We need an eight-wheeled electric tipping carrier for county parks, cemetery and drainage crews. They move soil, stone and cuttings where a dumper is too loud and tears up the turf, and today that means barrows. The operator walks beside it with a radio remote. It has to carry 1,000 kg and at least 0.8 m³ level, go 3 km/h, climb 15 per cent fully loaded, get over a 100 mm kerb and turn on the spot on grass. The bed tips backwards to 45 degrees in under 30 seconds, and people must also be able to shovel straight out of the back.

Site gates and trailers set the size: at most 1.6 m wide, 2.8 m long and 800 kg empty, with 150 mm clear underneath. The sides can't be higher than 1.1 m, because a lot gets thrown in by hand. It stands outdoors and gets hosed down. The depots already have 60 V chargers. These are tenders, so the safety questions come first: an emergency stop within reach on both sides and on the remote, none of them relying on software; a way to work safely under a raised bed even with a load stuck in it; and a way to raise the bed and tow the machine when it's dead. Wearing parts must be ordinary catalogue items that a depot fitter can change.

Plan on 300 a year. Price matters, but it's a middle-of-the-market machine, not the cheapest. We're a welding and fabrication shop. There's no money for press tools or plastic moulds, and we have few fitters, so keep hand-matching of parts to a minimum.

# The design

**What the brief loads it with**

I expect about 690 kg empty, so 1,690 kg loaded, or 16.6 kN. That is 2.1 kN a wheel. On 15 per cent with 5 per cent rolling drag it needs 16.6 × (0.148 + 0.05) = 3.3 kN of pull.

**Decisions**

1. **Wheels in rocking pairs.** Eight rigid stub axles would be simplest, but on a crest the four middle wheels would carry everything, 4.1 kN each. Rubber tracks spread the load but add rollers and tensioners. I hang the wheels in pairs on four beams that rock 12° each way. With 620 mm between axles, one wheel can stand 620 × sin 12° = 129 mm above its partner. The chassis still rests on four pivots, so on twisted ground two diagonal pivots may carry nearly all the load, 8.3 kN each.

2. **Two motors and chains, steered by speed difference.** Eight wheel motors would put power cables across four moving joints. Instead, each side has one 2.2 kW, 7 N m motor on a 30:1 right-angle reducer.
   - Two 12B chains run from 13 to 39 teeth, one to each beam's pivot shaft. Two more in each beam run 1:1 to the wheels. Because the shaft lies on the rocking axis, rocking doesn't change the chain length.
   - Pull: 7 × 30 × 0.94 × 3 × 0.9 ÷ 0.29 m = 1.84 kN a side, 3.7 kN in all.
   - Speed: 3,000 ÷ 90 = 33 rpm on a 290 mm radius, 3.6 km/h.
   - Turning on the spot at a friction of 0.6 takes at most 0.6 × 16.6 × 0.656 ÷ 1.306 = 5.0 kN a side. The motors give 5.5 kN at their brief threefold peak.
   - A 16 N m spring-applied brake on each motor holds 16 × 90 ÷ 0.29 = 5.0 kN a side.

3. **The beam is also the chain case.** Each beam is a welded box 70 mm wide with 4 mm sides, closed as an oil bath for chains and wheel bearings. Two hand holes let a fitter join the chains.
   - An iron trunnion with an 80 mm journal rocks in two bronze bushes, 70 mm between centres. The wheels stand 314 mm outboard of the inner bush, so on twisted ground the outer one takes 8.3 × 314 ÷ 70 = 37 kN, about 14 MPa over 80 × 33 mm. Turning there drags the tyres sideways, 380 mm below the pivot, and adds up to 0.6 × 8.3 × 380 ÷ 70 = 27 kN: 64 kN in all, or 24 MPa.
   - Each hub is a cartridge with two 30207 taper bearings. It slides 8 mm to tension its chain. A sleeve, a spacer and catalogue shims between the bearings set their play, so the nut is simply tightened. A sleeve ground to suit its hub might need grinding again for new bearings.

4. **A low bed between the tyres.** The bed is 1,100 mm wide and fits between the tyres. Its floor lies at 563 mm, below their 580 mm tops, and its rail at 965 mm. Walls are 40 mm tube frames with 1 mm skins, and the floor is 2 mm sheet. Inside it measures 1.018 × 2.318 × 0.402 m = 0.95 m³.

5. **One inclined cylinder.** An upright cylinder 1 m ahead of the hinge needs about 750 mm of stroke for 45°. Only about 320 mm lies between the bearers and the beams' underside level, so it would need several stages. A plain 63/35 cylinder lying at 22.5° fits.
   - At lift-off the load's moment is 9.81 kN × 1.082 m = 10.6 kN m, and the bed adds about 1.4. Over a 309 mm lever that is 39 kN. The 160 bar relief gives 50 kN.
   - The stroke used is 484 of 500 mm. At 4 litres a minute the rod moves 21 mm/s, so the lift takes 23 s.
   - The low angle costs a thrust of 18 kN on each hinge. The 29.75 mm pins in 42CrMo4 see 18 kN × 28.5 mm ÷ 2,585 mm³ = 200 MPa where they enter the chassis.

6. **A frame two rails deep.** Lower rails of 50 × 50 and upper rails of 50 × 30, both 2.5 mm thick, make sides 224 mm deep, joined by posts and the pivots' cheek plates. Four stringers tie the motor mounts to the cross members, so that steering can't rack the middle bay.

7. **A gate that drops out of the way.** Hinged at its lower edge, it swings 198° and leaves the floor's end clear for shovels, apart from two hinges that stand 10 mm above it. A spring-loaded rod on each side holds it shut.

8. **Power and stops.** Five 12 V, 60 Ah lead batteries make 60 V. At two thirds of that capacity they give about 2.4 kWh, or two hours of loaded driving on the level at 1.2 kW.
   - A stop button stands on a mast at each front corner, about 0.85 m up. Those are 2.4 m from the tailgate, so each side wall of the bed carries another, 250 mm from the tailgate and 0.89 m up. All four buttons and the receiver's stop relay lie in series with the 24 V coils, so any of them opens the contactor and applies the brakes without the processor.
   - No power cable crosses a joint; the cylinder's hose and the rear stop buttons' leads do. The leads loop close to the tipping hinge's axis, where tipping only slackens them.

9. **Working on it dead or raised.** A hand pump lifts the bed, levers free the brakes, and there is a tow eye. A burst valve guards the cylinder. A 40 × 30 × 2 mm prop, 783 mm from pin to saddle, holds the loaded bed at an estimated 8.6 kN. Its weak point is the overhung 15.8 mm pin: 8.6 kN × 20.5 mm ÷ 387 mm³ = 455 MPa, hence quenched and tempered 42CrMo4, which yields at about 750 MPa.

**Making 300 a year without press tools**

- Frames: sawn tube and laser-cut plate, jigged and MAG welded. Pivot tubes and hinge bosses are bored in line afterwards, because welding pulls them.
- Trunnions and hub housings (1,200 and 2,400 a year): sand-cast ductile iron, turned.
- Axles: upset forgings in 42CrMo4. Turning a 138 mm flange and a 35 mm shaft from bar would make mostly swarf.
- Sheet parts: laser cut and folded.
- Bought: wheels, chains, sprockets, bearings, shims, seals, motors, reducers, brakes, cylinder, power pack and electrics.

**Putting it together**

1. Weld, bore and paint the chassis, beams, bed and gate; press in the bushes.
2. Build hub and pivot cartridges on the bench, choosing each hub's shims, and bolt them into the beams. Thread the chains through the hand holes and tension them.
3. Slide the beams into the chassis; fit circlips and large sprockets.
4. Fit idlers, drives, primary chains and guards, then batteries and control box.
5. Pin the prop, fit the power pack and cylinder, lower the bed on and push in its hinge pins and the cylinder's rod pin. Bolt on the rear stop buttons.
6. Hang the gate, fit latches and wheels, fill with oil, grease and test every function.

For service, jack screws tension the beam chains and slotted idlers the primary ones.

**Check against the brief**

- 1,000 kg: met for lifting, 39 of 50 kN with the load centred; the relief valve opens if its centre lies more than about 0.35 m ahead of the bed's middle, so the data plate must say so. Carrying it over rough ground is to be tested.
- 0.8 m³: met, 0.95.
- 45° within 30 s: met, 23 s.
- Shovelling out of the back: met, with the gate hanging below the floor.
- 3 km/h: met, 3.6.
- 15 per cent loaded: met by calculation on firm ground, 3.7 against 3.3 kN. On soft turf, with more drag, it would need the motors' brief peak; their heating on a long climb has to be worked out, then tested.
- 100 mm kerb: the beams allow 129 mm; climbing it loaded is to be tested.
- Turning on the spot on grass: to be tested. Loaded on grippy tarmac it may need an arc.
- Quiet and kind to turf: not shown. Noise is to be measured, and the tyres' sideways scrub tried on wet grass; if it tears, turns must be wider, which would miss the turn on the spot.
- Width 1.6 m, length 2.8 m: met, 1,446 mm over the tyres and 2,540 mm from rear tyre to stop buttons.
- Sides 1.1 m: met, 965 mm.
- 150 mm clearance: met with the bed down. The beams clear 200 mm; with an idler at the bottom of its slot, the chain clears 187 mm. The open gate hangs about 160 mm above the ground, but only about 50 mm with the bed fully tipped, so the cart shouldn't be driven like that. The board allows only a forward creep of 0.5 km/h until the sensor shows that the bed is down.
- 800 kg empty: to be weighed. My budget was 600 kg; the estimate is 690 because the beams came out heavy.
- 60 V charging: met on voltage; the plug and the charging profile are to be matched to the depots' chargers.
- Stops without software: met for the buttons, two on each side, once the rear ones' leads are protected. With the front ones alone, only the remote would be within reach at the tailgate. The rear ones sit on the bed, because a mast on the chassis would find no room between gate and tyre. Their leads pass about 23 mm from the tyres; whether stones damage them is to be tested. A cut core stops the cart, but two cores crushed together would bypass their button unnoticed, so the operator must try each button before work. That isn't enough for a stop: the leads need an armoured sleeve, or the buttons' second contacts a monitored loop of their own. Neither is in the model yet. The remote's stop bypasses our processor but relies on the bought receiver. That is specified with a stop function certified to ISO 13849-1, PL d; its make is still to be chosen and its certificate checked. Any such receiver runs software of its own, so by the letter the remote's stop misses the need: would you accept a certified one?
- Work under a raised bed: missed. The prop, still to be load tested, holds the bed, but hands can reach the primary chains' open runs and the idlers beneath it. Their guards have to be worked out: with the bed down, the lift beam lies only 6 mm above the rear chains, so a cover can't simply go on top, and the idlers must stay adjustable.
- Dead lifting and towing: provided; towing is to be tested, because the wheels turn the motors at 90:1.
- Catalogue wearing parts: partly met. Chains, bearings, shims, seals and tyres are catalogue items. All sprockets but the idlers are ordered with a spline bore. The pivot bushes miss the need, as they are our own turned part. The pivots must be bored for stock bronze bushes, sized for the 64 kN of a turn on twisted ground; which catalogue length suits the 95 mm pivot tube, and what then takes the end thrust, has to be worked out. Keyed sprockets would need thicker pivot shafts: would you accept splined ones from our store?
- Outdoor use and hosing: to be tested. Panel switches and receiver are sealed; motors, brakes, motor controllers, bed sensors and power pack must still be specified with a protection class for hosing. The primary chains are covered only at the pinions and large sprockets and will need cleaning and oil.
- No press tools or plastic moulds: partly met; there are none, but the axles need a forging die, which is costly tooling too. Turning them from bar would avoid it and has to be priced. The castings need patterns.
- Little hand-matching: partly met; fitters measure each of the eight hubs and choose its shims, but grind nothing. Whether closer tolerances could spare them that is to be worked out.
- Price: not costed; it must be before we tender.

Other open points: the lift beam and the cylinder's cross member work near 200 MPa at lift-off, so fatigue at their welded lugs has to be calculated before release. With the gate down, its keepers hang about 7 mm from the tyres, too little for tyres that bulge and shift in a turn; they must be set further in. Each plug on the control board is coded to fit only its own socket, because after a repair a swap could steer the cart the wrong way.

You won't find the chain guards or the stock bushes in the model that follows. We can't release the cart without the guards, protection for the rear stop buttons' leads, a receiver that has its certificate and your answer on its software. The stock bushes and your answer on the sprockets are needed by then too, since wearing parts must be catalogue items.

design.py (build123d, millimetres) builds the pieces and their assembly, and ends with product, the parts list, where each made piece names the folder of its shop programs. Its other words: bodies: what moves as one, the first standing still; joins: how the copies of a body hold; joints: a tree, each at 0 in the pose drawn; stops: copies that meet at the end of a range; loops: pins that close a linkage; couples: gears, screws, belts and cables; followers: pushed along until they touch; rolls: how it runs on the floor; springs: their two ends; cables: drawn only; order: each copy with the way it comes from, and how far; show: about six seconds of the product at work; along: threaded on before the wire is fixed; carries: the load of its use; yearly: how many are made in a year; spec: the ratings, loads, sizes and flows of such a product; drives: what moves each axis; tools: tool points with their payload. Part 1 of 5:

FILE: design.py
"""Eight-wheel electric tipping carrier. x: to its right, y: forward from the tailgate, z: up from the ground."""

import math

from build123d import *


SIDES = (1, -1)  # right, left
LOW = (Align.CENTER, Align.CENTER, Align.MIN)
HIGH = (Align.CENTER, Align.CENTER, Align.MAX)

# ---- Bed. A tube section is (width, height, wall); its corners are rounded by twice the wall.
BED_W, BED_L, BED_TOP, WALL_H = 1100, 2400, 965, 400
TUBE = 40
WALL_TUBE, BEARER_TUBE, REAR_TUBE = (TUBE, TUBE, 1.5), (TUBE, TUBE, 2), (TUBE, 60, 2)
SKIN_T, SKIN_LAP, FLOOR_T = 1, 10, 2  # tack welded, with the beads left out
SILL_Z = BED_TOP - WALL_H
WALL_Z = SILL_Z + WALL_H / 2
GATE_GAP = 2
FLOOR_Z = SILL_Z - GATE_GAP
BEARER_Z = FLOOR_Z - FLOOR_T - TUBE  # underside
INSIDE_W = BED_W - 2 * TUBE
FLOOR_L = BED_L - 2 * TUBE + 0.5  # it reaches into the round corner of the rear tube
SIDE_Y = TUBE + SKIN_T  # the gate shuts on the side walls here
SIDE_L = BED_L - SIDE_Y
SKIN_H = WALL_H - 2 * (TUBE - SKIN_LAP)
RIB_L = WALL_H - 2 * TUBE
SIDE_RIBS = [484 + 476 * k for k in range(4)]
BEARERS = [410 + 400 * k for k in range(5)]
RUNNER_TUBE, RUNNER_X, RUNNER_END = (40, 60, 2.5), 336, BEARERS[2] + TUBE / 2  # the side walls carry the front half
RUNNER_L = RUNNER_END - TUBE
LIFT_TUBE = (100, 50, 6)  # 193 MPa as 1000 kg lifts off
LIFT_L = 2 * RUNNER_X - RUNNER_TUBE[0]
LIFT_FACE = BEARERS[1] + TUBE / 2

# ---- Tipping hinge and cylinder
HINGE_Y, HINGE_Z, TIP = 118, BEARER_Z - RUNNER_TUBE[1] / 2, 45
PIN_BORE, PIN_D = 30, 29.75
HINGE_SLEEVE_D, HINGE_SEAT_D, HINGE_SLEEVE_L, HINGE_FLOAT = 42, 41.8, 52, 0.5
HINGE_BUSH_D, HINGE_BUSH_L, HINGE_BUSH_FLANGE, HINGE_BUSH_T, HINGE_BUSH_PRESS = 34, 26, 42, 2, 0.06
HINGE_BOSS_L, HINGE_PIN_OUT, CROSS_BOLT_HOLE = 70, 3, 8.5  # boss and sleeve are bored in line after welding
GREASE_WAY, GREASE_OUTLET, NIPPLE_THREAD = 5, 3, 9
EAR_T, EAR_R = 8, 28
ROD_EYE, BASE_EYE = (868, 515), (1544, 235)  # y, z
RAM_BORE, RAM_ROD, RAM_TUBE, RAM_CLOSED, RAM_EYE_D, RAM_EYE_W, RAM_NECK = 63, 35, 75, 725, 60, 35, 34
RELIEF_BAR, PUMP_LITRES = 160, 4
RAM_PORTS, RAM_PORT_Z, PORT_D = (66, 612), 47.5, 16.7  # G 3/8
LUG_T, LUG_GAP, LUG_R = 12, RAM_EYE_W + 2, 30
LUG_XS = (LUG_GAP / 2, -LUG_GAP / 2 - LUG_T)
RAM_GRIP = LUG_GAP + 2 * LUG_T + 0.5
RAM_LENGTH = math.dist(ROD_EYE, BASE_EYE)
RAM_SLOPE = math.degrees(math.atan2(ROD_EYE[1] - BASE_EYE[1], BASE_EYE[0] - ROD_EYE[0]))
TIPPED_EYE = Vector(HINGE_Y, HINGE_Z) + Vector(ROD_EYE[0] - HINGE_Y, ROD_EYE[1] - HINGE_Z).rotate(Axis.Z, TIP)
RAM_STROKE = (TIPPED_EYE - Vector(BASE_EYE)).length - RAM_LENGTH

# ---- Tailgate hinges and latches
GATE_HINGE_X, LEAF_W, LEAF_T, LEAF_L, LEAF_CURL, KNUCKLE_BORE, GATE_PIN_D = 284, 45, 3, 28, 300, 12.3, 12
KNUCKLE_GAP = 0.5
GATE_AXIS = (-KNUCKLE_BORE / 2 - LEAF_T, SILL_Z - GATE_GAP / 2)  # y, z
GATE_PIN_GRIP = 2 * LEAF_W + 2 * KNUCKLE_GAP
GATE_OPEN, LATCH_OPEN = 197.8, 195
LATCH_T, LATCH_OUT, LATCH_Y, LATCH_Z = 3, 11, 14, 948
LATCH_X = BED_W / 2 + LATCH_OUT
LATCH_ROD, LATCH_HOLE, LATCH_BEND, LATCH_SHANK, LATCH_THREAD, LATCH_DROP = 10, 10.5, 15, 152, 30, 106
LATCH_KINK, LATCH_KINK_R, LATCH_TIP = 5, 30, 47
GRIP_D, GRIP_BORE, GRIP_L, GRIP_END = 13, 9.7, 45, 3
BRACKET_Y, BRACKET_W, BRACKET_OUT, BRACKET_H, BRACKET_TAIL = 100, 40, 30, 26, 28
LATCH_EYE_Y = 46
# The handle rides up the keeper's ramp, over its crest and into a seat; it takes 17 N at the grip to come out again
SEAT_DEEP, SEAT_FLANK, KEEPER_RAMP = 2, 20, 18
KEEPER_T, KEEPER_OUT, KEEPER_END, KEEPER_Z = 6, 26, 37, 922
KEEPER_FOOT, SHIELD, SHIELD_OUT, SHIELD_Y, SHIELD_Z = (34, 50, LATCH_T), (21, 44, LATCH_T), 22, 24, 933
# A collar in the bracket ends the rod's slide both ways, and its screw meets the side wall as the handle leans open
LATCH_FREE, LATCH_DRAW, COLLAR_D, COLLAR_SCREW, COLLAR_SCREW_L = 0.5, 4, 20, 6, 10
COLLAR_L = BRACKET_W - 2 * LATCH_T - LATCH_FREE - LATCH_DRAW
COLLAR_REACH = Vector(LATCH_ROD / 2 + COLLAR_SCREW_L, COLLAR_SCREW / 2)
COLLAR_TURN = 180 + math.degrees(math.asin(LATCH_OUT / COLLAR_REACH.length)) - COLLAR_REACH.get_angle(Vector(1, 0)) - LATCH_OPEN
REST_Y, REST_Z, REST_OUT, REST_H = 1.5, 880, 14, 50
SPRING_WIRE, SPRING_OD, SPRING_COILS, SPRING_FREE, SPRING_L = 2.2, 18, 5, 37, 28  # 109 N
SPRING_Y = BRACKET_Y + BRACKET_W / 2
TETHER_AT, TETHER_PAD = (63, 880), (34, 40, 10)

# ---- Chain drive: ISO 606 chain 12B-1
CHAIN_PITCH, ROLLER_D, CHAIN_B1, CHAIN_B2, CHAIN_B3, CHAIN_H, CHAIN_OUTER_H, TOOTH_T = 19.05, 12.07, 11.68, 15.62, 19.3, 16.13, 14.6, 11.1
CHAIN_PIN, CHAIN_B4 = 5.72, 22.7  # a connecting link stands out 4.6 more, on the side away from the other row
WHEEL_TEETH, PINION_TEETH, PIVOT_TEETH, BEAM_LINKS, PRIMARY_LINKS = 18, 13, 39, 52, 96
SPROCKET_L, SHAFT_D = 38, 35
RING_PRESS, RING_PLAY = 0.02, 0.02  # shaft seats are ground to m6 and the cups are as tight; the pivots' outer rings slide in H7
RING_SEAT_R = (SHAFT_D + RING_PRESS) / 2
CHAIN_ROW = (SPROCKET_L - TOOTH_T) / 2
# Involute splines, cut with a stock gear hob; the sprockets' bores and the reducers' shafts are ordered to match.
# At the drives' peak their flanks bear 35 MPa on a pivot shaft, 24 on a pinion and 18 on an axle.
SPLINE_MODULE, SPLINE_TEETH, SPLINE_ANGLE, SPLINE_SHIFT, SPLINE_PLAY = 1, 32, 20, 0.4, 0.06
SPLINE_TOOTH = SPLINE_MODULE * (math.pi / 2 + 2 * SPLINE_SHIFT * math.tan(math.radians(SPLINE_ANGLE)))
SPLINE_TIP, SPLINE_BORE, SPLINE_ROOT = (SPLINE_MODULE * (SPLINE_TEETH + 2 * SPLINE_SHIFT + k) for k in (2, -2, -2.5))
RUN_OUT_D, RUN_OUT_L, RUN_OUT_R = 30, 13, 2  # for the hob; it lies under the spacer
NUT_THREAD, NUT_PITCH, NUT_T, NUT_D = 30, 1.5, 9, 45  # KMK 6
THREAD_L, RELIEF_D, RELIEF_L, SEAT_SHORT = 10, 27.6, 3, 3.5
SPACER_D, SPACER_L = 43, 14
SEAT_BACK = SPROCKET_L + SPACER_L - 1  # from the nut's face to the end of the bearing's seat


def pitch_radius(teeth):
    return CHAIN_PITCH / 2 / math.sin(math.pi / teeth)


# ---- Chassis
CHASSIS_X, CHASSIS_REAR, RAIL_Z = 420, 143, 277
CHASSIS_FRONT = 2350
RAIL = 50
RAIL_TUBE, UPPER_TUBE, CROSSBAR_TUBE = (RAIL, RAIL, 2.5), (RAIL, 30, 2.5), (RAIL, RAIL, 2)
RIVET_HOLE, RIVET_HEAD = 9, 1.5  # M6 rivet nuts give the tubes their threads
RAIL_X, RAIL_TOP, RAIL_MID = CHASSIS_X - RAIL / 2, RAIL_Z + RAIL, RAIL_Z + RAIL / 2
CROSS_L = 2 * (CHASSIS_X - RAIL)
BUFFER_D, BUFFER_H, BUFFER_STUD, BUFFER_X = 50, 20, 23, 465
UPPER_TOP = BEARER_Z - BUFFER_H
UPPER_L, UPPER_Y = CHASSIS_FRONT - CHASSIS_REAR, (CHASSIS_FRONT + CHASSIS_REAR) / 2
POST_L = UPPER_TOP - UPPER_TUBE[1] - RAIL_TOP
BED_PADS, PAD_FLOOR = (BEARERS[1], BEARERS[4]), 4
PAD_SEAT, BED_FOOT = (RAIL, RAIL, 6), (RAIL, TUBE, 4)  # they take a pad's load to the side walls of rail and bearer
PIVOT_CROSS_TUBE, PIVOT_CROSS_OFF = (80, RAIL, 2), 830
RAM_CROSS_TUBE, RAM_CROSS_Y = (150, RAIL, 5), 1645  # 202 MPa as 1000 kg lifts off
PACK_Y, PACK_X, PACK_BOLTS = 715, -115, 76
POSTS = (CHASSIS_REAR + RAIL / 2, BED_PADS[0], 1225, RAM_CROSS_Y, CHASSIS_FRONT - RAIL / 2)
DATA_PLATE, DATA_AT, DATA_SCREWS, DATA_SCREW_Z = (120, 74, 1), (-365, 320), (-410, -320), 295
NOTCH_X, NOTCH_W, NOTCH_DEEP, NOTCH_R = -134, 32, 25, 6
TOW_T, TOW_W, TOW_OUT = 6, 100, 40

# ---- Service prop: it swings past square to the left runner, so that the bed presses it onto its stop
PROP_TUBE, PROP_Y, PROP_L, PROP_TAIL, PROP_SWING, PROP_HOLE, PROP_STOP = (40, 30, 2), 1330, 783, 75, 138, 16, (80, 40, 10)
PROP_PIN_D, SADDLE_W, SADDLE_H, SADDLE_T = 15.8, 52, 24, 4  # it bears 8.6 kN if the load is still in the bed
PROP_X, PROP_Z = RAIL - CHASSIS_X + 0.5 + PROP_TUBE[0] / 2, UPPER_TOP - UPPER_TUBE[1] / 2
PROP_STOP_BACK = (PROP_TUBE[1] / 2 - (PROP_TUBE[1] / 2 + PROP_STOP[2]) * math.cos(math.radians(PROP_SWING))) / math.sin(math.radians(PROP_SWING))

# ---- Running gear
AXLE_Z, DRIVE_Y, DRIVE_Z = 290, BED_L / 2, 300
PIVOT_TUBE_D, PIVOT_TUBE_L, BUSH_D, BUSH_PRESS, BUSH_L, BUSH_FLANGE_D, BUSH_FLANGE_T = 106, 95, 90, 0.09, 30, 104, 5
PIVOT_Z = RAIL_TOP + PIVOT_TUBE_D / 2
RISE = PIVOT_Z - AXLE_Z
HALF_SPAN, PIVOT_OFF = 310, 656
PIVOTS = (DRIVE_Y - PIVOT_OFF, DRIVE_Y + PIVOT_OFF)
ROCK = 12
BEAM_X, BEAM_W, BEAM_T, STRIP_T, BEAM_BOTTOM, BEAM_OVERHANG = 440, 70, 4, 2, 200 - PIVOT_Z, 122
BEAM_IN, BEAM_MID, BEAM_OUT, BEAM_END = BEAM_W - 2 * BEAM_T, BEAM_X + BEAM_W / 2, BEAM_X + BEAM_W, HALF_SPAN + BEAM_OVERHANG
BEAM_PEAK = (UPPER_TOP - BUFFER_H - PIVOT_Z) / math.cos(math.radians(ROCK))  # the roof lies level on its buffer at full rock
BEAM_EAVE = BEAM_PEAK - BEAM_END * math.tan(math.radians(ROCK))
ROOF_R = 6
# Each beam is a closed box and an oil bath for its chains and wheel bearings; the trunnion's and hubs' flanges are bedded on sealant, which is left out
END_T, END_H = 3, BEAM_EAVE - STRIP_T / math.cos(math.radians(ROCK)) - BEAM_BOTTOM - STRIP_T
PLUG_D, PLUG_PITCH, PLUG_IN, PLUG_UP = 10, 1, 20, (20, 62)  # drain and level
HATCH, HATCH_R, HATCH_AT, HATCH_LAP, HATCH_SCREWS = (74, 116), 25, (150, -40), 16, (90, 64)  # hand holes for the chains
HATCH_T, HATCH_CORNER, HATCH_HOLE, HATCH_GASKET_T, HATCH_SQUEEZE = 4, 9, 5.5, 2, 0.4
WEB_T, WEB_TAB, OIL_WAY = 4, 60, 20  # a bulkhead and two webs tie the sleeves to floor and roof
END_BAR = (40, 10, 76)
SPIGOT_D, SPIGOT_HOLE = 122, 122.4  # a sprocket passes through
TIE_CIRCLE, TIE_COUNT, TIE_D, TIE_BORE, TIE_HOLE, TIE_WASHER_T = 170, 5, 20, 14, 13, 2.5
PAD_L, PAD_W, PAD_T, HUB_BOLTS = 152, 140, 10, 110
HUB_TRAVEL, JACK_LUG, JACK_GAP, JACK_L = 8, (26, 30, 12), 2, 30  # a screw slides each hub outward to take up 15 of chain
STOP_OFF, STOP_W, STOP_T, STOP_ROOT, STRIKER_L, STRIKER_T = 340, 50, 10, 378, 60, 5
CHEEK_W, CHEEK_T, CHEEK_XS, CHEEK_MOUTH = 160, 4, (375, 411), 48
NIPPLE_X = 363

# ---- Beam pivot
JOURNAL_D, JOURNAL_PLAY, END_PLAY, TRUNNION_FLANGE_T, TRUNNION_L, TRUNNION_BORE, TIE_BOSS_R = 80, 0.25, 0.5, 14, 132, 56, 14  # the bushes close by 0.09 as they are pressed in
BALL_OD, BALL_W, BALL_FLOAT = 62, 20, 0.2  # 3007: 11 kN at the drives' peak, against a static rating of 18
THRUST_D, THRUST_T = 104, 4
BIG_CLIP = (76.5, 2.5, 7.4, 8.6, 9.3, 3)  # DIN 471 80: groove, thickness, back, lug, gap, plier hole
PIN_CLIP = (28.6, 1.5, 3.5, 5, 4.2, 2)  # DIN 471 30
GATE_CLIP, PROP_CLIP = (8, 16, 1, 6.6), (12, 23, 1.3, 10.4)  # DIN 6799: groove, outside, thickness, mouth
PIVOT_TUBE_X = BEAM_X - TRUNNION_FLANGE_T - BUSH_FLANGE_T - PIVOT_TUBE_L
THRUST_X = PIVOT_TUBE_X - BUSH_FLANGE_T - END_PLAY - THRUST_T
BALL_XS = (BEAM_X - TRUNNION_L, BEAM_MID - SPROCKET_L / 2 - SPACER_L - BALL_W)
SHAFT_X = (BALL_XS[0] + BALL_XS[1] + BALL_W) / 2
SHAFT_COLLAR_D, SHAFT_COLLAR = 42, BALL_XS[1] - SHAFT_X
SHAFT_NUT = BEAM_MID + SPROCKET_L / 2 - SHAFT_X
PRIMARY_X = 2 * SHAFT_X - BEAM_MID

# ---- Wheel hub
CUP_D, CUP_W, CONE_W, TAPER_W = 72, 15, 17, 18.25  # 30207
SEAL_D, SEAL_W = 50, 8
HUB_X = BEAM_OUT + PAD_T
HUB_L, HUB_D, HUB_FLANGE_L, HUB_FLANGE_T, HUB_SPIGOT_L, HUB_SHOULDER, HUB_CUP, HUB_SLOT = 118, 82, 150, 11, 5, 64, 88, 11
HUB_NOSE = BEAM_MID + SPROCKET_L / 2 + SPACER_L - HUB_X
SHIM_D, SHIM_T = 45, 1  # chosen to leave 0.05 of end play with the nut tight; a spacer keeps them clear of the bearing's cage
CONE_SLEEVE_D, CONE_SLEEVE_L = 40, HUB_CUP + TAPER_W - HUB_NOSE - 2 * CONE_W - SPACER_L - SHIM_T

# ---- Wheel: 5.00-12 on four studs
WHEEL_X, WHEEL_FACE, TYRE_W, LUGS = 653, 658, 140, 16
RIM_SEAT_R, RIM_FLANGE_R, RIM_WELL_R, RIM_W, RIM_T, DISC_T = 152.4, 170, 137, 114, 2.5, 4  # 12 inch bead seat
STUD_CIRCLE, STUD_D, STUD_L, STUD_HOLE, STUD_KNURL, CENTRE_BORE, AXLE_FLANGE_D, AXLE_FLANGE_T = 110, 12, 58, 12.5, 12.58, 60, 138, 10
VALVE_TURN, TYRE_TURN, WHEEL_TURNS = 15, 8, ((170, 210), (190, 170))
AXLE_SHOULDER = HUB_X + HUB_CUP + TAPER_W - WHEEL_FACE
AXLE_NUT = BEAM_MID - SPROCKET_L / 2 - WHEEL_FACE

# ---- Side drives
REDUCTION, MOTOR_NM, MOTOR_RPM, REDUCER_EFFICIENCY = 30, 7, 3000, 0.94
IDLER_TEETH, IDLER_OFF, IDLER_DROP, IDLER_SLOT = 13, 115, 20, (15, 65)  # inside the loop, it draws the lower run down and takes up 19 of chain
IDLER_BOLT, IDLER_HOLE, IDLER_RING_D, IDLER_W, IDLER_SPAN = 16, 17, 24, 18.3, 88
IDLER_SLEEVES = [(IDLER_SPAN - IDLER_W) / 2 - s * CHAIN_ROW for s in SIDES]  # short, long
MOTOR_PLATE_T = 6
MOTOR_PLATE_X = PRIMARY_X - IDLER_SPAN / 2 - MOTOR_PLATE_T
STUB_OFF = 190
STRINGER_TUBE = (TUBE, TUBE, 2)  # stringers tie the stubs to the cross members, so that steering can't rack the middle bay
STRINGER_X = MOTOR_PLATE_X + MOTOR_PLATE_T + TUBE / 2 + 5
STRINGERS = {"Rear": (PACK_Y + RAIL / 2, DRIVE_Y - STUB_OFF - RAIL / 2), "Front": (DRIVE_Y + STUB_OFF + RAIL / 2, RAM_CROSS_Y - RAM_CROSS_TUBE[0] / 2)}
STUB_L = CHASSIS_X - RAIL - MOTOR_PLATE_X - MOTOR_PLATE_T
REDUCER_HALF, REDUCER_SPIGOT, REDUCER_BOLTS, REDUCER_NOSE, MOTOR_RISE = 72, 95, 130, 107, 70
REDUCER_X = MOTOR_PLATE_X - REDUCER_HALF
MOTOR_L, MOTOR_D, MOTOR_FLANGE, MOTOR_BOLTS, MOTOR_SHAFT = 190, 120, 128, 145, 19
BRAKE_D, BRAKE_L, BRAKE_BOLTS, BRAKE_PLATE_T = 128, 57.4, 112, 9
SMALL_KEY = (6, 6, 20)
HANGER_EDGE, HANGER_TOP, MOTOR_PLATE_BOTTOM = 22, 20, -86
MOTOR_PLATE_TOP, PINION_GUARD = 72, (82, 114, 3)
GUARD_T, GUARD_L, GUARD_W, GUARD_SCREW = 3, 350, 65, 165
GUARD_X, GUARD_SCREW_X, GUARD_FOOT, GUARD_TOP = PRIMARY_X - 34, PRIMARY_X - 51, RAIL_TOP + RIVET_HEAD + GUARD_T / 2, PIVOT_Z + 132.5

# ---- Batteries and controls
BATTERY, BATTERY_COUNT, BATTERY_PITCH, POLE_OFF, POLE_H = (135, 223, 175), 5, 136, 85, 2
TRAY_T, TRAY_L, TRAY_Z, TRAY_H = 1.5, 730, 230, 90
TRAY_Y0, TRAY_Y1 = DRIVE_Y + PIVOT_CROSS_OFF + PIVOT_CROSS_TUBE[0] / 2, CHASSIS_FRONT - RAIL
TRAY_Y, BATTERY_TOP = (TRAY_Y0 + TRAY_Y1) / 2, TRAY_Z + TRAY_T + BATTERY[2]
BLOCK, BLOCK_L, CLAMP, CLAMP_L = 20, 100, (30, 15, 3), 730
BLOCK_X = BATTERY_COUNT * BATTERY_PITCH / 2 + BLOCK / 2
MOUNT_H, MOUNT_X, MOUNT_OFF = 15, 120, 167
BOX_W, BOX_L, BOX_H, BOX_T, BOX_Y = 300, 374, 130, 1.5, 1839
BOX_Z = RAIL_TOP + RIVET_HEAD + MOUNT_H
BOX_FLOOR = BOX_Z + BOX_T
LID_T, LID_H, LID_PLAY, GASKET_T, GASKET_SQUEEZE, GASKET_W, LID_SCREW_X, LID_SCREW_DOWN = 1.5, 22, 0.3, 6, 2, 12, 90, 14
LID_W, LID_L = BOX_W + 2 * (LID_PLAY + LID_T), BOX_L + 2 * (LID_PLAY + LID_T)
GASKET_SIZE, GASKET_RADII = (LID_W - 2 * LID_T - 1, LID_L - 2 * LID_T - 1), (2, 4)
LID_TOP = BOX_Z + BOX_H + GASKET_T - GASKET_SQUEEZE + LID_T
GLAND_HIGH, GLAND_LOW, GLAND_HOLE, CLINCH_HOLE, COVER_NUT_HOLE = 440, 390, 16.2, 6.4, 8.7
REAR_GLANDS = {"pump plus": (-120, GLAND_HIGH), "pump minus": (-92, GLAND_HIGH), "pump control": (-64, GLAND_HIGH), "left brake": (-36, GLAND_LOW), "bed down": (8, GLAND_LOW), "bed up": (36, GLAND_LOW), "right brake": (64, GLAND_LOW),
               "left rear stop": (-14, GLAND_HIGH), "right rear stop": (22, GLAND_HIGH)}
FRONT_GLANDS = {"plus": (-118, GLAND_HIGH), "key": (-40, GLAND_HIGH), "stop": (26, GLAND_HIGH), "radio": (54, GLAND_HIGH), "minus": (118, GLAND_HIGH)}
CONTROLLER, CONTROLLER_SCREWS, CONTROLLER_WINDOW, CONTROLLER_Z = (220, 100, 62), (240, 70), (104, 30), 400
BOARD, BOARD_Y, BOARD_HOLES, BOARD_ROW, STANDOFF_H = (170, 110, 1.6), 1750, (80, 60), 46, 10
BOARD_Z = BOX_FLOOR + STANDOFF_H
SOCKETS = {**{name: (REAR_GLANDS[name][0], -BOARD_ROW) for name in ("pump control", "left brake", "bed down", "bed up", "right brake", "left rear stop", "right rear stop")},
           **{name: (FRONT_GLANDS[name][0], BOARD_ROW) for name in ("stop", "radio")},
           "left drive": (-68, BOARD_ROW), "coil": (-14, BOARD_ROW), "supply": (12, BOARD_ROW), "right drive": (72, BOARD_ROW)}
CONTACTOR_AT, POST_AT, CONVERTER_AT = (FRONT_GLANDS["plus"][0], 1935), (FRONT_GLANDS["minus"][0], 1935), (0, 1880)
PUMP_FUSE_AT, DRIVE_FUSES = (REAR_GLANDS["pump plus"][0], BOX_Y), [(s * 66, CONVERTER_AT[1]) for s in SIDES]
CONTACTOR_EARS, POST_EARS, CONVERTER_EARS, FUSE_EARS, EAR_FOOT = 86, 56, 90, 72, 3
PANEL_W, PANEL_H, PANEL_T, PANEL_Y, PANEL_HOLE, SWITCH_DEEP = 350, 155, 3, CHASSIS_FRONT - 6, 22.3, 47
CHARGE_X, CHARGE_DEEP = 140, 30
ISOLATOR_X, ISOLATOR_D, ISOLATOR_SCREWS, RECEIVER_X, RECEIVER_EARS = FRONT_GLANDS["plus"][0] - 14, 52, 54, FRONT_GLANDS["radio"][0], 62
RECEIVER = (90, 44, 30)
# Both sensors face the flat underside of the right runner: one ahead of the hinge, the other where its tail comes down
SENSOR_T, SENSOR_W, SENSOR_L, SENSOR_GAP, SENSOR_SEAT, SENSOR_EDGE = 3, 50, 50, 2.5, 60, 15  # they are sure to 3.2, and their nuts set the gap
SENSORS = {"bed down": (97, 0), "bed up": (-60, TIP)}  # along the runner from the hinge, and the bed's angle
SENSOR_FACE = RUNNER_TUBE[1] / 2 + SENSOR_GAP
# A stop button stands on a mast at each front corner, where a hand strikes it from beside the cart
MAST_D, MAST_WALL, MAST_BEND, MAST_OUT, MAST_H, MAST_Z, MAST_LEAN = 25, 2, 60, 100, 400, 400, 17
STATION, STATION_SCREWS, STATION_ENTRY, STATION_PLATE_T = (68, 68, 53), [(-20, -27), (20, 27)], 14, 3
# Another hangs from the top rail of each side wall, near the tailgate
REAR_STOP_Y, REAR_STOP_Z, REAR_PLATE_L = 250, 890, 104
REAR_PLATE_UP = (REAR_PLATE_L - STATION[0]) / 2
CLIP_X, CLIP_REACH, CLIP_R, CLIP_T = 62, 15.5, 7.3, 2
CLIP_Z = RAIL_TOP + RIVET_HEAD + CLIP_R
CLIP_YS = (DRIVE_Y - PIVOT_CROSS_OFF, PACK_Y)

# ---- Middle lines of the folded strips, and half sections (r, z) of the turned pieces
ROOF_LINE = [(side * BEAM_END, (BEAM_EAVE if side else BEAM_PEAK) - STRIP_T / 2 / math.cos(math.radians(ROCK))) for side in (-1, 0, 1)]
GUARD_LINE = [(GUARD_SCREW_X - 11, GUARD_FOOT), (GUARD_X, GUARD_FOOT), (GUARD_X, GUARD_TOP), (GUARD_X + GUARD_W, GUARD_TOP)]


def channel_line(width, legs, t):
    """A U that stands on its back."""
    return [(-(width - t) / 2, legs), (-(width - t) / 2, t / 2), ((width - t) / 2, t / 2), ((width - t) / 2, legs)]


BRACKET_LINE = [(-BRACKET_W / 2 - BRACKET_TAIL, BRACKET_OUT - LATCH_T / 2), (LATCH_T / 2 - BRACKET_W / 2, BRACKET_OUT - LATCH_T / 2), *channel_line(BRACKET_W, BRACKET_OUT, LATCH_T)[1:]]
TRAY_LINE = channel_line(TRAY_Y1 - TRAY_Y0, TRAY_H, TRAY_T)
SADDLE_LINE = channel_line(SADDLE_W, SADDLE_H, SADDLE_T)
SENSOR_LINE = [tuple(Vector(SENSORS["bed up"][0] - SENSOR_EDGE, -SENSOR_SEAT).rotate(Axis.Z, TIP))[:2], (SENSOR_SEAT * math.tan(math.radians(TIP / 2)), -SENSOR_SEAT), (SENSORS["bed down"][0] + SENSOR_EDGE, -SENSOR_SEAT)]


def shaft_end(nut, way):
    """From the end of a seat, under the spacer: spline, relief and M30 x 1.5 thread, for a lock nut whose face lies at nut."""
    r, thread, relief = SPLINE_TIP / 2, NUT_THREAD / 2, RELIEF_D / 2
    steps = [(RING_SEAT_R, -SEAT_BACK), (r, 1 - SEAT_BACK), (r, -SEAT_SHORT - 1), (r - 1, -SEAT_SHORT), (relief, -SEAT_SHORT), (relief, RELIEF_L - SEAT_SHORT),
             (thread, RELIEF_L - SEAT_SHORT), (thread, THREAD_L - 1.2), (thread - 1.2, THREAD_L), (0, THREAD_L)]
    return [(radius, nut + way * along) for radius, along in steps]


def ring_section(bore, outside, length, edge):
    a, b = bore / 2, outside / 2
    return [(a + edge, 0), (b - edge, 0), (b, edge), (b, length - edge), (b - edge, length), (a + edge, length), (a, length - edge), (a, edge)]


def pin_section(d, head, head_h, grip, groove, groove_w, tail):
    """A headed pin along +z with a groove for its clip."""
    r, end = d / 2, grip + groove_w + tail
    return [(0, -head_h), (head / 2 - 0.5, -head_h), (head / 2, 0.5 - head_h), (head / 2, 0), (r, 0), (r, grip), (groove / 2, grip), (groove / 2, grip + groove_w), (r, grip + groove_w), (r, end - 1), (r - 1, end), (0, end)]


AXLE_SECTION = [(0, DISC_T), (CENTRE_BORE / 2 - 1.1, DISC_T), (CENTRE_BORE / 2 - 0.1, DISC_T - 1), (CENTRE_BORE / 2 - 0.1, 0), (AXLE_FLANGE_D / 2 - 1, 0), (AXLE_FLANGE_D / 2, -1),
                (AXLE_FLANGE_D / 2, 1 - AXLE_FLANGE_T), (AXLE_FLANGE_D / 2 - 1, -AXLE_FLANGE_T), (SEAL_D / 2 + 5, -AXLE_FLANGE_T), (SEAL_D / 2, -AXLE_FLANGE_T - 5),
                (SEAL_D / 2, AXLE_SHOULDER + 2), (SEAL_D / 2 - 1, AXLE_SHOULDER), (RING_SEAT_R, AXLE_SHOULDER), *shaft_end(AXLE_NUT, -1)]
SHAFT_HALF = [(SHAFT_COLLAR_D / 2, SHAFT_COLLAR - 0.5), (SHAFT_COLLAR_D / 2 - 0.5, SHAFT_COLLAR), (RING_SEAT_R, SHAFT_COLLAR), *shaft_end(SHAFT_NUT, 1)]
SHAFT_SECTION = [(r, -z) for r, z in SHAFT_HALF[::-1]] + SHAFT_HALF
CUP_SEAT_R, BALL_SEAT_R = (CUP_D - RING_PRESS) / 2, (BALL_OD + RING_PLAY) / 2
HUB_BORE = [(CUP_SEAT_R + 1, HUB_L), (CUP_SEAT_R, HUB_L - 2), (CUP_SEAT_R, HUB_CUP), (HUB_SHOULDER / 2, HUB_CUP), (HUB_SHOULDER / 2, HUB_NOSE + TAPER_W), (CUP_SEAT_R, HUB_NOSE + TAPER_W), (CUP_SEAT_R, HUB_NOSE + 1), (CUP_SEAT_R + 1, HUB_NOSE)]
HUB_OUTSIDE = [(HUB_D / 2 - 1, HUB_NOSE), (HUB_D / 2, HUB_NOSE + 1), (HUB_D / 2, -HUB_SPIGOT_L), (SPIGOT_D / 2 - 1, -HUB_SPIGOT_L), (SPIGOT_D / 2, 1 - HUB_SPIGOT_L), (SPIGOT_D / 2, 0),
               (SPIGOT_D / 2, HUB_FLANGE_T), (HUB_D / 2 + 6, HUB_FLANGE_T), (HUB_D / 2, HUB_FLANGE_T + 6), (HUB_D / 2, HUB_L - 1), (HUB_D / 2 - 1, HUB_L)]
CLIP_GROOVE = THRUST_X - BEAM_X
JOURNAL_R = (JOURNAL_D - JOURNAL_PLAY) / 2
BALL_SHOULDERS = (BALL_XS[1] - BEAM_X - BALL_FLOAT, BALL_W + BALL_FLOAT - TRUNNION_L)
TRUNNION_BORE_LINE = [(BALL_SEAT_R + 1, BEAM_T), (BALL_SEAT_R, BEAM_T - 1), (BALL_SEAT_R, BALL_SHOULDERS[0]), (TRUNNION_BORE / 2, BALL_SHOULDERS[0]),
                      (TRUNNION_BORE / 2, BALL_SHOULDERS[1]), (BALL_SEAT_R, BALL_SHOULDERS[1]), (BALL_SEAT_R, 1 - TRUNNION_L), (BALL_SEAT_R + 1, -TRUNNION_L)]
TRUNNION_OUTSIDE = [(JOURNAL_R - 1, -TRUNNION_L), (JOURNAL_R, 1 - TRUNNION_L), (JOURNAL_R, CLIP_GROOVE - 2.65), (BIG_CLIP[0] / 2, CLIP_GROOVE - 2.65), (BIG_CLIP[0] / 2, CLIP_GROOVE), (JOURNAL_R, CLIP_GROOVE),
                    (JOURNAL_R, -TRUNNION_FLANGE_T), (SPIGOT_D / 2, -TRUNNION_FLANGE_T), (SPIGOT_D / 2, 0), (SPIGOT_D / 2, BEAM_T - 1), (SPIGOT_D / 2 - 1, BEAM_T)]
BUSH_R = (BUSH_D + BUSH_PRESS) / 2
BUSH_SECTION = [(JOURNAL_D / 2 + 1, -BUSH_FLANGE_T), (BUSH_FLANGE_D / 2 - 0.5, -BUSH_FLANGE_T), (BUSH_FLANGE_D / 2, 0.5 - BUSH_FLANGE_T), (BUSH_FLANGE_D / 2, 0), (BUSH_R, 0), (BUSH_R, BUSH_L - 2), (BUSH_R - 0.6, BUSH_L),
                (JOURNAL_D / 2 + 1, BUSH_L), (JOURNAL_D / 2, BUSH_L - 1), (JOURNAL_D / 2, 1 - BUSH_FLANGE_T)]
PIVOT_TUBE_SECTION = ring_section(BUSH_D, PIVOT_TUBE_D, PIVOT_TUBE_L, 1)
SPACER_SECTION = ring_section(SHAFT_D + 0.2, SPACER_D, SPACER_L, 0.5)
CONE_SLEEVE_SECTION = ring_section(SHAFT_D + 0.2, CONE_SLEEVE_D, CONE_SLEEVE_L, 0.3)
COLLAR_SECTION = ring_section(LATCH_ROD + 0.2, COLLAR_D, COLLAR_L, 0.5)
HINGE_SLEEVE_SECTION = ring_section(HINGE_BUSH_D, HINGE_SEAT_D, HINGE_SLEEVE_L, 1)
HINGE_BOSS_SECTION = ring_section(PIN_BORE, HINGE_SEAT_D, HINGE_BOSS_L, 1)
HINGE_BOSS_X = CHASSIS_X - RAIL - EAR_T
HINGE_SLEEVE_X = HINGE_BOSS_X - HINGE_FLOAT - HINGE_BUSH_T - HINGE_SLEEVE_L
HINGE_PIN_X = HINGE_SLEEVE_X - HINGE_BUSH_T - HINGE_PIN_OUT
HINGE_PIN_L = HINGE_BOSS_X + HINGE_BOSS_L + HINGE_PIN_OUT - HINGE_PIN_X
HINGE_PIN_SECTION = [(0, 0), (PIN_D / 2 - 1, 0), (PIN_D / 2, 1), (PIN_D / 2, HINGE_PIN_L - 2), (PIN_D / 2 - 2, HINGE_PIN_L), (0, HINGE_PIN_L)]
RAM_PIN_HEAD = 5
RAM_PIN_SECTION = pin_section(PIN_D, 38, RAM_PIN_HEAD, RAM_GRIP, PIN_CLIP[0], 1.6, 5)
GATE_PIN_SECTION = pin_section(GATE_PIN_D, 16, 2, GATE_PIN_GRIP, GATE_CLIP[0], 1.05, 3)
PROP_PIN_GRIP = RAIL + PROP_TUBE[0] + 1
PROP_PIN_SECTION = pin_section(PROP_PIN_D, 21, 3, PROP_PIN_GRIP, PROP_CLIP[0], 1.35, 4)


# ================================================================ shared features


def tube(section, length, mitred=False):
    """A sawn hollow section along x; a mitred one is longest on its +y side."""
    w, h, wall = section
    with BuildPart() as piece:
        with BuildSketch(Plane.YZ):
            RectangleRounded(w, h, 2 * wall)
            RectangleRounded(w - 2 * wall, h - 2 * wall, wall, mode=Mode.SUBTRACT)
        extrude(amount=length / 2, both=True)
        if mitred:
            for end in SIDES:
                split(bisect_by=Plane((end * (length - w) / 2, 0, 0), z_dir=(-end, 1, 0)))
    return piece.part


def plate(length, width, t):
    with BuildPart() as piece:
        with BuildSketch():
            Rectangle(length, width)
        extrude(amount=t)
    return piece.part


def turned(section):
    with BuildPart() as piece:
        with BuildSketch(Plane.XZ):
            Polygon(*section, align=None)
        revolve(axis=Axis.Z)
    return piece.part


def band(line, t, radius):
    """The section of a strip t thick that is folded along line, with that inside radius."""
    corners = [Vector(p) for p in line]
    normals = [(b - a).normalized().rotate(Axis.Z, 90) for a, b in zip(corners, corners[1:])]
    mitres = [normals[0], *((a + b) / (1 + a.dot(b)) for a, b in zip(normals, normals[1:])), normals[-1]]
    turns = [math.copysign(1, a.cross(b).Z) for a, b in zip(normals, normals[1:])]
    with BuildSketch() as section:
        with BuildLine():
            faces = [[p + m * (side * t / 2) for p, m in zip(corners, mitres)] for side in SIDES]
            for side, points in zip(SIDES, faces):
                FilletPolyline(*points, radius=[radius + t * (turn != side) for turn in turns])
            Line(faces[0][0], faces[1][0])
            Line(faces[0][-1], faces[1][-1])
        make_face()
    return section.sketch


def folded(line, t, radius, width):
    """A folded strip: its line lies in x and z, its width along y."""
    section = band(line, t, radius)
    with BuildPart() as piece:
        with BuildSketch(Plane.XZ):
            add(section)
        extrude(amount=width / 2, both=True)
    return piece.part


def pan(w, l, h, t):
    """A sheet pan with four walls, bent at a radius of t; the corners close to 0.3, and are welded shut with beads that are left out"""
    across, along = folded(channel_line(w, h, t), t, t, l - 4 * t), folded(channel_line(l, h, t), t, t, w - 4 * t)
    with BuildPart() as piece:
        add(across)
        add(along, rotation=(0, 0, 90))
        with Locations((0, 0, 3 * t)):
            with GridLocations(w - t, 0, 2, 1):
                Box(t, l - 2 * t - 0.6, h - 3 * t, align=LOW)
            with GridLocations(0, l - t, 1, 2):
                Box(w - 2 * t - 0.6, t, h - 3 * t, align=LOW)
    return piece.part


def drilled(blank, holes):
    """The blank less its holes, each (mouth, way in, diameter, depth); a tapped one has the thread's size."""
    with BuildPart() as piece:
        add(blank)
        for mouth, way, d, depth in holes:
            with Locations(Plane(mouth, z_dir=way)):
                Cylinder(d / 2, depth, align=LOW, mode=Mode.SUBTRACT)
    return piece.part


def eye_outline(r, corners):
    """A plate through the corners, anticlockwise, that closes round a pin's hole at the origin."""
    first, last = Vector(corners[0]), Vector(corners[-1])
    start, end = [(p.normalized() * r).rotate(Axis.Z, s * math.degrees(math.acos(r / p.length))) for s, p in ((-1, first), (1, last))]
    with BuildSketch() as outline:
        with BuildLine():
            Polyline(start, *corners, end)
            ThreePointArc(end, (first.normalized() + last.normalized()).normalized() * -r, start)
        make_face()
        Circle(PIN_BORE / 2, mode=Mode.SUBTRACT)
    return outline.sketch


def grease_way(mouth, outlet):
    """The holes in a pin from a nipple's thread in its lower end to an outlet in its side."""
    return [((0, 0, mouth), UP, 6, NIPPLE_THREAD), ((0, 0, mouth), UP, GREASE_WAY, outlet - mouth + GREASE_OUTLET), ((PIN_D / 2, 0, outlet), -RIGHT, GREASE_OUTLET, PIN_D / 2)]


def spline_outline(root, tip, thickness):
    """Involute teeth of that thickness on the pitch circle; one points along +x."""
    pitch, angle = SPLINE_MODULE * SPLINE_TEETH, math.radians(SPLINE_ANGLE)
    flank = []
    for d in (root, (root + tip) / 2, tip):
        roll = math.acos(pitch * math.cos(angle) / d)
        flank.append(Vector(d / 2, 0).rotate(Axis.Z, math.degrees(thickness / pitch + math.tan(angle) - angle - math.tan(roll) + roll)))
    other = [(p.X, -p.Y) for p in flank]
    with BuildSketch() as tooth:
        with BuildLine():
            ThreePointArc(*flank)
            ThreePointArc(flank[-1], (tip / 2, 0), other[-1])
            ThreePointArc(*other)
            Line(other[0], flank[0])
        make_face()
    with BuildSketch() as outline:
        Circle(root / 2)
        with PolarLocations(0, SPLINE_TEETH):
            add(tooth.sketch)
    return outline.sketch


def splined(shaft, ends):
    """The shaft with a spline and its run-out at each end; an end is its nut's face and the way that it points."""
    teeth = spline_outline(SPLINE_ROOT, SHAFT_D, SPLINE_TOOTH - SPLINE_PLAY)
    with BuildPart() as piece:
        add(shaft)
        for nut, way in ends:
            with BuildSketch(Plane.XY.offset(nut)):
                Circle(SHAFT_D / 2 + 1)
                add(teeth, mode=Mode.SUBTRACT)
            extrude(amount=RUN_OUT_L / 2 - SEAT_BACK, dir=UP * way, mode=Mode.SUBTRACT)
            with BuildSketch(Plane.XZ):
                with Locations((RUN_OUT_D / 2, nut + way * (RUN_OUT_L / 2 - SEAT_BACK))):
                    RectangleRounded(3 * RUN_OUT_R, RUN_OUT_L, RUN_OUT_R, align=(Align.MIN, Align.CENTER))
            revolve(axis=Axis.Z, mode=Mode.SUBTRACT)
    return piece.part


def circle_of(d, count, start):
    return [(d / 2 * math.cos(math.radians(start + 360 * k / count)), d / 2 * math.sin(math.radians(start + 360 * k / count))) for k in range(count)]


RIGHT, FORE, UP, DOWN = Vector(1, 0, 0), Vector(0, 1, 0), Vector(0, 0, 1), Vector(0, 0, -1)
TIES = circle_of(TIE_CIRCLE, TIE_COUNT, -90)
HUB_HOLES = [(a * HUB_BOLTS / 2, b * HUB_BOLTS / 2) for a in SIDES for b in SIDES]
STUDS = circle_of(STUD_CIRCLE, 4, 0)


# ================================================================ bed and tailgate


def make_rear_tube():
    return tube(REAR_TUBE, BED_W)


def make_base_rail():
    return tube(WALL_TUBE, BED_L - TUBE)


def make_bearer():
    return tube(BEARER_TUBE, INSIDE_W)


RUNNER_HOLES = [((HINGE_Y - TUBE - RUNNER_L / 2, -RUNNER_TUBE[0] / 2, 0), (0, 1, 0), HINGE_SLEEVE_D, RUNNER_TUBE[0])]


def make_runner():
    return drilled(tube(RUNNER_TUBE, RUNNER_L), RUNNER_HOLES)


def make_bed_foot():
    return plate(*BED_FOOT)


def make_lift_beam():
    return tube(LIFT_TUBE, LIFT_L)


def make_lift_lug():
    """Its x points to the rear."""
    root = ROD_EYE[0] - LIFT_FACE
    outline = eye_outline(LUG_R, [(root, BEARER_Z - LIFT_TUBE[1] + 5 - ROD_EYE[1]), (root, BEARER_Z + TUBE - 6 - ROD_EYE[1])])
    with BuildPart() as lug:
        extrude(outline, amount=LUG_T, dir=UP)
    return lug.part


def make_hinge_sleeve():
    return turned(HINGE_SLEEVE_SECTION)


def make_floor():
    return plate(INSIDE_W, FLOOR_L, FLOOR_T)


def make_side_rail():
    return tube(WALL_TUBE, SIDE_L, mitred=True)


def make_front_rail():
    return tube(WALL_TUBE, INSIDE_W, mitred=True)


def make_gate_rail():
    return tube(WALL_TUBE, BED_W, mitred=True)


def make_wall_post():
    return tube(WALL_TUBE, WALL_H, mitred=True)


def make_rib():
    return tube(WALL_TUBE, RIB_L)


SIDE_SKIN_L = SIDE_L - 2 * TUBE + SKIN_LAP


def make_side_skin():
    return plate(SIDE_SKIN_L, SKIN_H, SKIN_T)


def make_front_skin():
    return plate(INSIDE_W - 2 * (TUBE - SKIN_LAP), SKIN_H, SKIN_T)


def make_gate_skin():
    return plate(BED_W - 2 * (TUBE - SKIN_LAP), SKIN_H, SKIN_T)


def make_hinge_leaf():
    """The pin runs along y; the leaf lies along -x, below it."""
    inside, outside = KNUCKLE_BORE / 2, KNUCKLE_BORE / 2 + LEAF_T
    with BuildPart() as leaf:
        with BuildSketch(Plane.XZ):
            with BuildLine():
                back = CenterArc((0, 0), outside, -90, LEAF_CURL)
                bore = CenterArc((0, 0), inside, -90, LEAF_CURL)
                Line(back @ 1, bore @ 1)
                Polyline((0, -inside), (-LEAF_L, -inside), (-LEAF_L, -outside), (0, -outside))
            make_face()
        extrude(amount=LEAF_W / 2, both=True)
    return leaf.part


def make_gate_pin():
    return turned(GATE_PIN_SECTION)


BRACKET_HOLES = [((-BRACKET_W / 2, 0, BRACKET_OUT - LATCH_OUT), (1, 0, 0), LATCH_HOLE, BRACKET_W)]


def make_latch_bracket():
    return drilled(folded(BRACKET_LINE, LATCH_T, LATCH_T, BRACKET_H), BRACKET_HOLES)


def make_latch_eye():
    with BuildPart() as eye:
        with BuildSketch() as outline:
            Rectangle(2 * LATCH_OUT, BRACKET_H)
            fillet(outline.vertices().group_by(Axis.X)[-1], 10)
            Circle(LATCH_HOLE / 2, mode=Mode.SUBTRACT)
        extrude(amount=LATCH_T)
    return eye.part


def make_keeper():
    """A cam plate; its x runs out from the post, and its y forward from the gate's face."""
    flank, ramp = math.tan(math.radians(SEAT_FLANK)), math.tan(math.radians(KEEPER_RAMP))
    seat, crest = LATCH_Y + LATCH_ROD / 2 / math.cos(math.radians(SEAT_FLANK)), LATCH_Y + LATCH_ROD / 2 - SEAT_DEEP
    crest_out, root, back = LATCH_OUT + (seat - crest) / flank, KEEPER_FOOT[2], SHIELD_OUT - SHIELD[2]
    with BuildPart() as keeper:
        with BuildSketch():
            Polygon((root, seat - (LATCH_OUT - root) * flank), (LATCH_OUT, seat), (crest_out, crest), (KEEPER_OUT, crest + (KEEPER_OUT - crest_out) * ramp),
                    (KEEPER_OUT, SHIELD_Y), (back, SHIELD_Y), (back, KEEPER_END), (root, KEEPER_END), align=None)
        extrude(amount=KEEPER_T)
    return keeper.part


def rounded_plate(length, width, t, radius):
    with BuildPart() as piece:
        with BuildSketch():
            RectangleRounded(length, width, radius)
        extrude(amount=t)
    return piece.part


def make_keeper_foot():
    return rounded_plate(*KEEPER_FOOT, 5)


def make_keeper_shield():
    return rounded_plate(*SHIELD, 2)


COLLAR_HOLES = [((COLLAR_D / 2, 0, COLLAR_L / 2), -RIGHT, COLLAR_SCREW, COLLAR_D / 2 - 2)]


def make_latch_collar():
    return drilled(turned(COLLAR_SECTION), COLLAR_HOLES)


def make_handle_guard():
    with BuildPart() as guard:
        with BuildSketch() as outline:
            Polygon((0, -REST_H / 2), (REST_OUT, 8 - REST_H / 2), (REST_OUT, REST_H / 2 - 8), (0, REST_H / 2), align=None)
            fillet(outline.vertices().group_by(Axis.X)[-1], 3)
        extrude(amount=LATCH_T)
    return guard.part


def handle_tip(side):
    """Where the handle ends, and the way that it points there."""
    way = Vector(-side * math.sin(math.radians(LATCH_KINK)), 0, -math.cos(math.radians(LATCH_KINK)))
    return Vector(0, 0, -LATCH_DROP) + way * LATCH_TIP, way


def make_right_handle():
    with BuildPart() as handle:
        with BuildLine() as path:
            FilletPolyline((0, LATCH_SHANK, 0), (0, 0, 0), (0, 0, -LATCH_DROP), handle_tip(1)[0], radius=[LATCH_BEND, LATCH_KINK_R])
        with BuildSketch(Plane.XZ.offset(-LATCH_SHANK)):
            Circle(LATCH_ROD / 2)
        sweep(path=path.line)
    return handle.part


def make_left_handle():
    right = make_right_handle()
    with BuildPart() as handle:
        add(right)
        mirror(about=Plane.YZ, mode=Mode.REPLACE)
    return handle.part


def make_latch_spring():
    with BuildPart() as spring:
        Cylinder(SPRING_OD / 2, SPRING_L, align=LOW)
        Hole(SPRING_OD / 2 - SPRING_WIRE)
    return spring.part

TETHER_HOLES = [((0, 0, TETHER_PAD[2]), DOWN, 8, TETHER_PAD[2])]


def make_tether_pad():
    return drilled(plate(*TETHER_PAD), TETHER_HOLES)


# ================================================================ chassis


def make_lower_rail():
    return tube(RAIL_TUBE, UPPER_L - 2 * RAIL)


UPPER_HOLES = [((y - UPPER_Y, 0, UPPER_TUBE[1] / 2), DOWN, 8, 2 * UPPER_TUBE[2]) for y in BED_PADS] + [((PROP_Y - UPPER_Y, -RAIL / 2, 0), FORE, PROP_HOLE, RAIL)]


def make_upper_rail():
    return drilled(tube(UPPER_TUBE, UPPER_L), UPPER_HOLES)


SEAT_HOLES = [((0, 0, PAD_SEAT[2]), DOWN, 6, PAD_SEAT[2])]


def make_pad_seat():
    return drilled(plate(*PAD_SEAT), SEAT_HOLES)


REAR_CROSSBAR_HOLES = [((x, -RAIL / 2, DATA_SCREW_Z - RAIL_MID), (0, 1, 0), 2.5, 2 * CROSSBAR_TUBE[2]) for x in DATA_SCREWS]


def make_rear_crossbar():
    with BuildPart() as bar:
        add(drilled(tube(CROSSBAR_TUBE, 2 * CHASSIS_X), REAR_CROSSBAR_HOLES))
        with BuildSketch(Plane.XY.offset(RAIL / 2)):
            with Locations((NOTCH_X, -RAIL / 2)):
                RectangleRounded(NOTCH_W, 2 * NOTCH_DEEP, NOTCH_R)
        extrude(amount=-NOTCH_DEEP, mode=Mode.SUBTRACT)
    return bar.part


def make_front_crossbar():
    return tube(CROSSBAR_TUBE, 2 * CHASSIS_X)


def make_tow_eye():
    """Its x points to the rear, where it lies under the front crossbar."""
    heel = TOW_OUT + RAIL - 5
    outline = eye_outline(LUG_R, [(TOW_OUT + 5, -TOW_W / 2), (heel, -TOW_W / 2), (heel, TOW_W / 2), (TOW_OUT + 5, TOW_W / 2)])
    with BuildPart() as eye:
        extrude(outline, amount=TOW_T, dir=UP)
    return eye.part


def make_rear_stringer():
    start, end = STRINGERS["Rear"]
    return tube(STRINGER_TUBE, end - start)


def make_front_stringer():
    start, end = STRINGERS["Front"]
    return tube(STRINGER_TUBE, end - start)


def make_chassis_post():
    return tube(RAIL_TUBE, POST_L)


GUARD_SCREWS = [[(s * GUARD_SCREW_X, y + end * GUARD_SCREW) for s in SIDES] for y in PIVOTS for end in (-1, 1)]
MOUNTS = [[(s * MOUNT_X, BOX_Y + end * MOUNT_OFF) for s in SIDES] for end in (-1, 1)]
CLIP_SCREWS = [(CLIP_X + CLIP_REACH, y) for y in CLIP_YS]
CROSS_YS = {"Rear": CLIP_YS[0], "Pack": PACK_Y, "Ram": RAM_CROSS_Y, "Front": DRIVE_Y + PIVOT_CROSS_OFF}
RIVET_NUTS = {"Rear": GUARD_SCREWS[0] + CLIP_SCREWS[:1], "Pack": GUARD_SCREWS[1] + CLIP_SCREWS[1:], "Ram": GUARD_SCREWS[2] + MOUNTS[0], "Front": GUARD_SCREWS[3] + MOUNTS[1]}


def top_holes(name):
    """The holes for rivet nuts in the top wall of a cross member."""
    return [((x, y - CROSS_YS[name], RAIL / 2), DOWN, RIVET_HOLE, 8) for x, y in RIVET_NUTS[name]]


REAR_CROSS_HOLES, RAM_CROSS_HOLES, FRONT_CROSS_HOLES = top_holes("Rear"), top_holes("Ram"), top_holes("Front")
PACK_CROSS_HOLES = [((PACK_X + s * PACK_BOLTS / 2, 0, RAIL / 2), DOWN, TIE_D, RAIL) for s in SIDES] + top_holes("Pack")


def make_rear_cross_member():
    return drilled(tube(PIVOT_CROSS_TUBE, CROSS_L), REAR_CROSS_HOLES)


def make_front_cross_member():
    return drilled(tube(PIVOT_CROSS_TUBE, CROSS_L), FRONT_CROSS_HOLES)


def make_ram_cross_member():
    return drilled(tube(RAM_CROSS_TUBE, CROSS_L), RAM_CROSS_HOLES)


def make_pack_cross_member():
    return drilled(tube(RAIL_TUBE, CROSS_L), PACK_CROSS_HOLES)


def make_base_lug():
    """It reaches under the cross member and up its rear face."""
    face, under = RAM_CROSS_Y - RAM_CROSS_TUBE[0] / 2 - BASE_EYE[0], RAIL_Z - BASE_EYE[1]
    heel, top = face + RAM_CROSS_TUBE[0] - 8, under + RAIL / 2
    outline = eye_outline(LUG_R, [(heel, under - 12), (heel, under), (face, under), (face, top), (face - 6, top)])
    with BuildPart() as lug:
        extrude(outline, amount=LUG_T, dir=UP)
    return lug.part


def make_hinge_ear():
    post, top = CHASSIS_REAR - HINGE_Y, UPPER_TOP - 6 - HINGE_Z
    with BuildPart() as ear:
        with BuildSketch() as outline:
            Polygon((-EAR_R, -EAR_R), (post + 6, -55), (post + RAIL - 8, -55), (post + RAIL - 8, top), (post + 20, top), (EAR_R / 2, EAR_R), (-EAR_R, EAR_R), align=None)
            fillet(outline.vertices().group_by(Axis.X)[0], EAR_R - 4)
            Circle(HINGE_SLEEVE_D / 2 + 0.05, mode=Mode.SUBTRACT)
        extrude(amount=EAR_T)
    return ear.part


BOSS_HOLES = [((0, HINGE_SLEEVE_D / 2, RAIL_X - HINGE_BOSS_X), -FORE, CROSS_BOLT_HOLE, HINGE_SLEEVE_D)]


def make_hinge_boss():
    return drilled(turned(HINGE_BOSS_SECTION), BOSS_HOLES)


HINGE_PIN_HOLES = [((0, PIN_D / 2, RAIL_X - HINGE_PIN_X), -FORE, CROSS_BOLT_HOLE, PIN_D)]
HINGE_PIN_WAY, RAM_PIN_WAY = grease_way(0, HINGE_SLEEVE_X + HINGE_SLEEVE_L / 2 - HINGE_PIN_X), grease_way(-RAM_PIN_HEAD, LUG_T + LUG_GAP / 2)


def make_hinge_pin():
    return drilled(turned(HINGE_PIN_SECTION), HINGE_PIN_HOLES + HINGE_PIN_WAY)


def make_ram_pin():
    return drilled(turned(RAM_PIN_SECTION), RAM_PIN_WAY)


PIVOT_TUBE_HOLES = [((0, PIVOT_TUBE_D / 2, NIPPLE_X - PIVOT_TUBE_X), (0, -1, 0), 6, 12)]


def make_pivot_tube():
    return drilled(turned(PIVOT_TUBE_SECTION), PIVOT_TUBE_HOLES)


def make_pivot_cheek():
    with BuildPart() as cheek:
        with BuildSketch():
            with Locations((0, RAIL_TOP - PIVOT_Z)):
                Rectangle(CHEEK_W, POST_L, align=(Align.CENTER, Align.MIN))
            Circle(PIVOT_TUBE_D / 2 + 0.2, mode=Mode.SUBTRACT)
            Rectangle(CHEEK_MOUTH, PIVOT_TUBE_D, align=(Align.CENTER, Align.MAX), mode=Mode.SUBTRACT)
        extrude(amount=CHEEK_T)
    return cheek.part


def make_pivot_bush():
    return turned(BUSH_SECTION)


STOP_HOLES = [((0, 0, STOP_T), DOWN, 8.5, STOP_T)]


def stop_blank():
    with BuildPart() as bracket:
        with BuildSketch() as outline:
            with Locations((STOP_ROOT - BUFFER_X, 0)):
                Rectangle(BUFFER_X + STOP_W / 2 - STOP_ROOT, STOP_W, align=(Align.MIN, Align.CENTER))
            fillet(outline.vertices().group_by(Axis.X)[-1], 20)
        extrude(amount=STOP_T)
    return bracket.part


def make_stop_bracket():
    return drilled(stop_blank(), STOP_HOLES)


def make_motor_stub():
    return tube(RAIL_TUBE, STUB_L)


def idler_slot():
    with BuildSketch() as slot:
        with Locations((0, -sum(IDLER_SLOT) / 2)):
            SlotCenterToCenter(IDLER_SLOT[1] - IDLER_SLOT[0], IDLER_HOLE, rotation=90)
    return slot.sketch
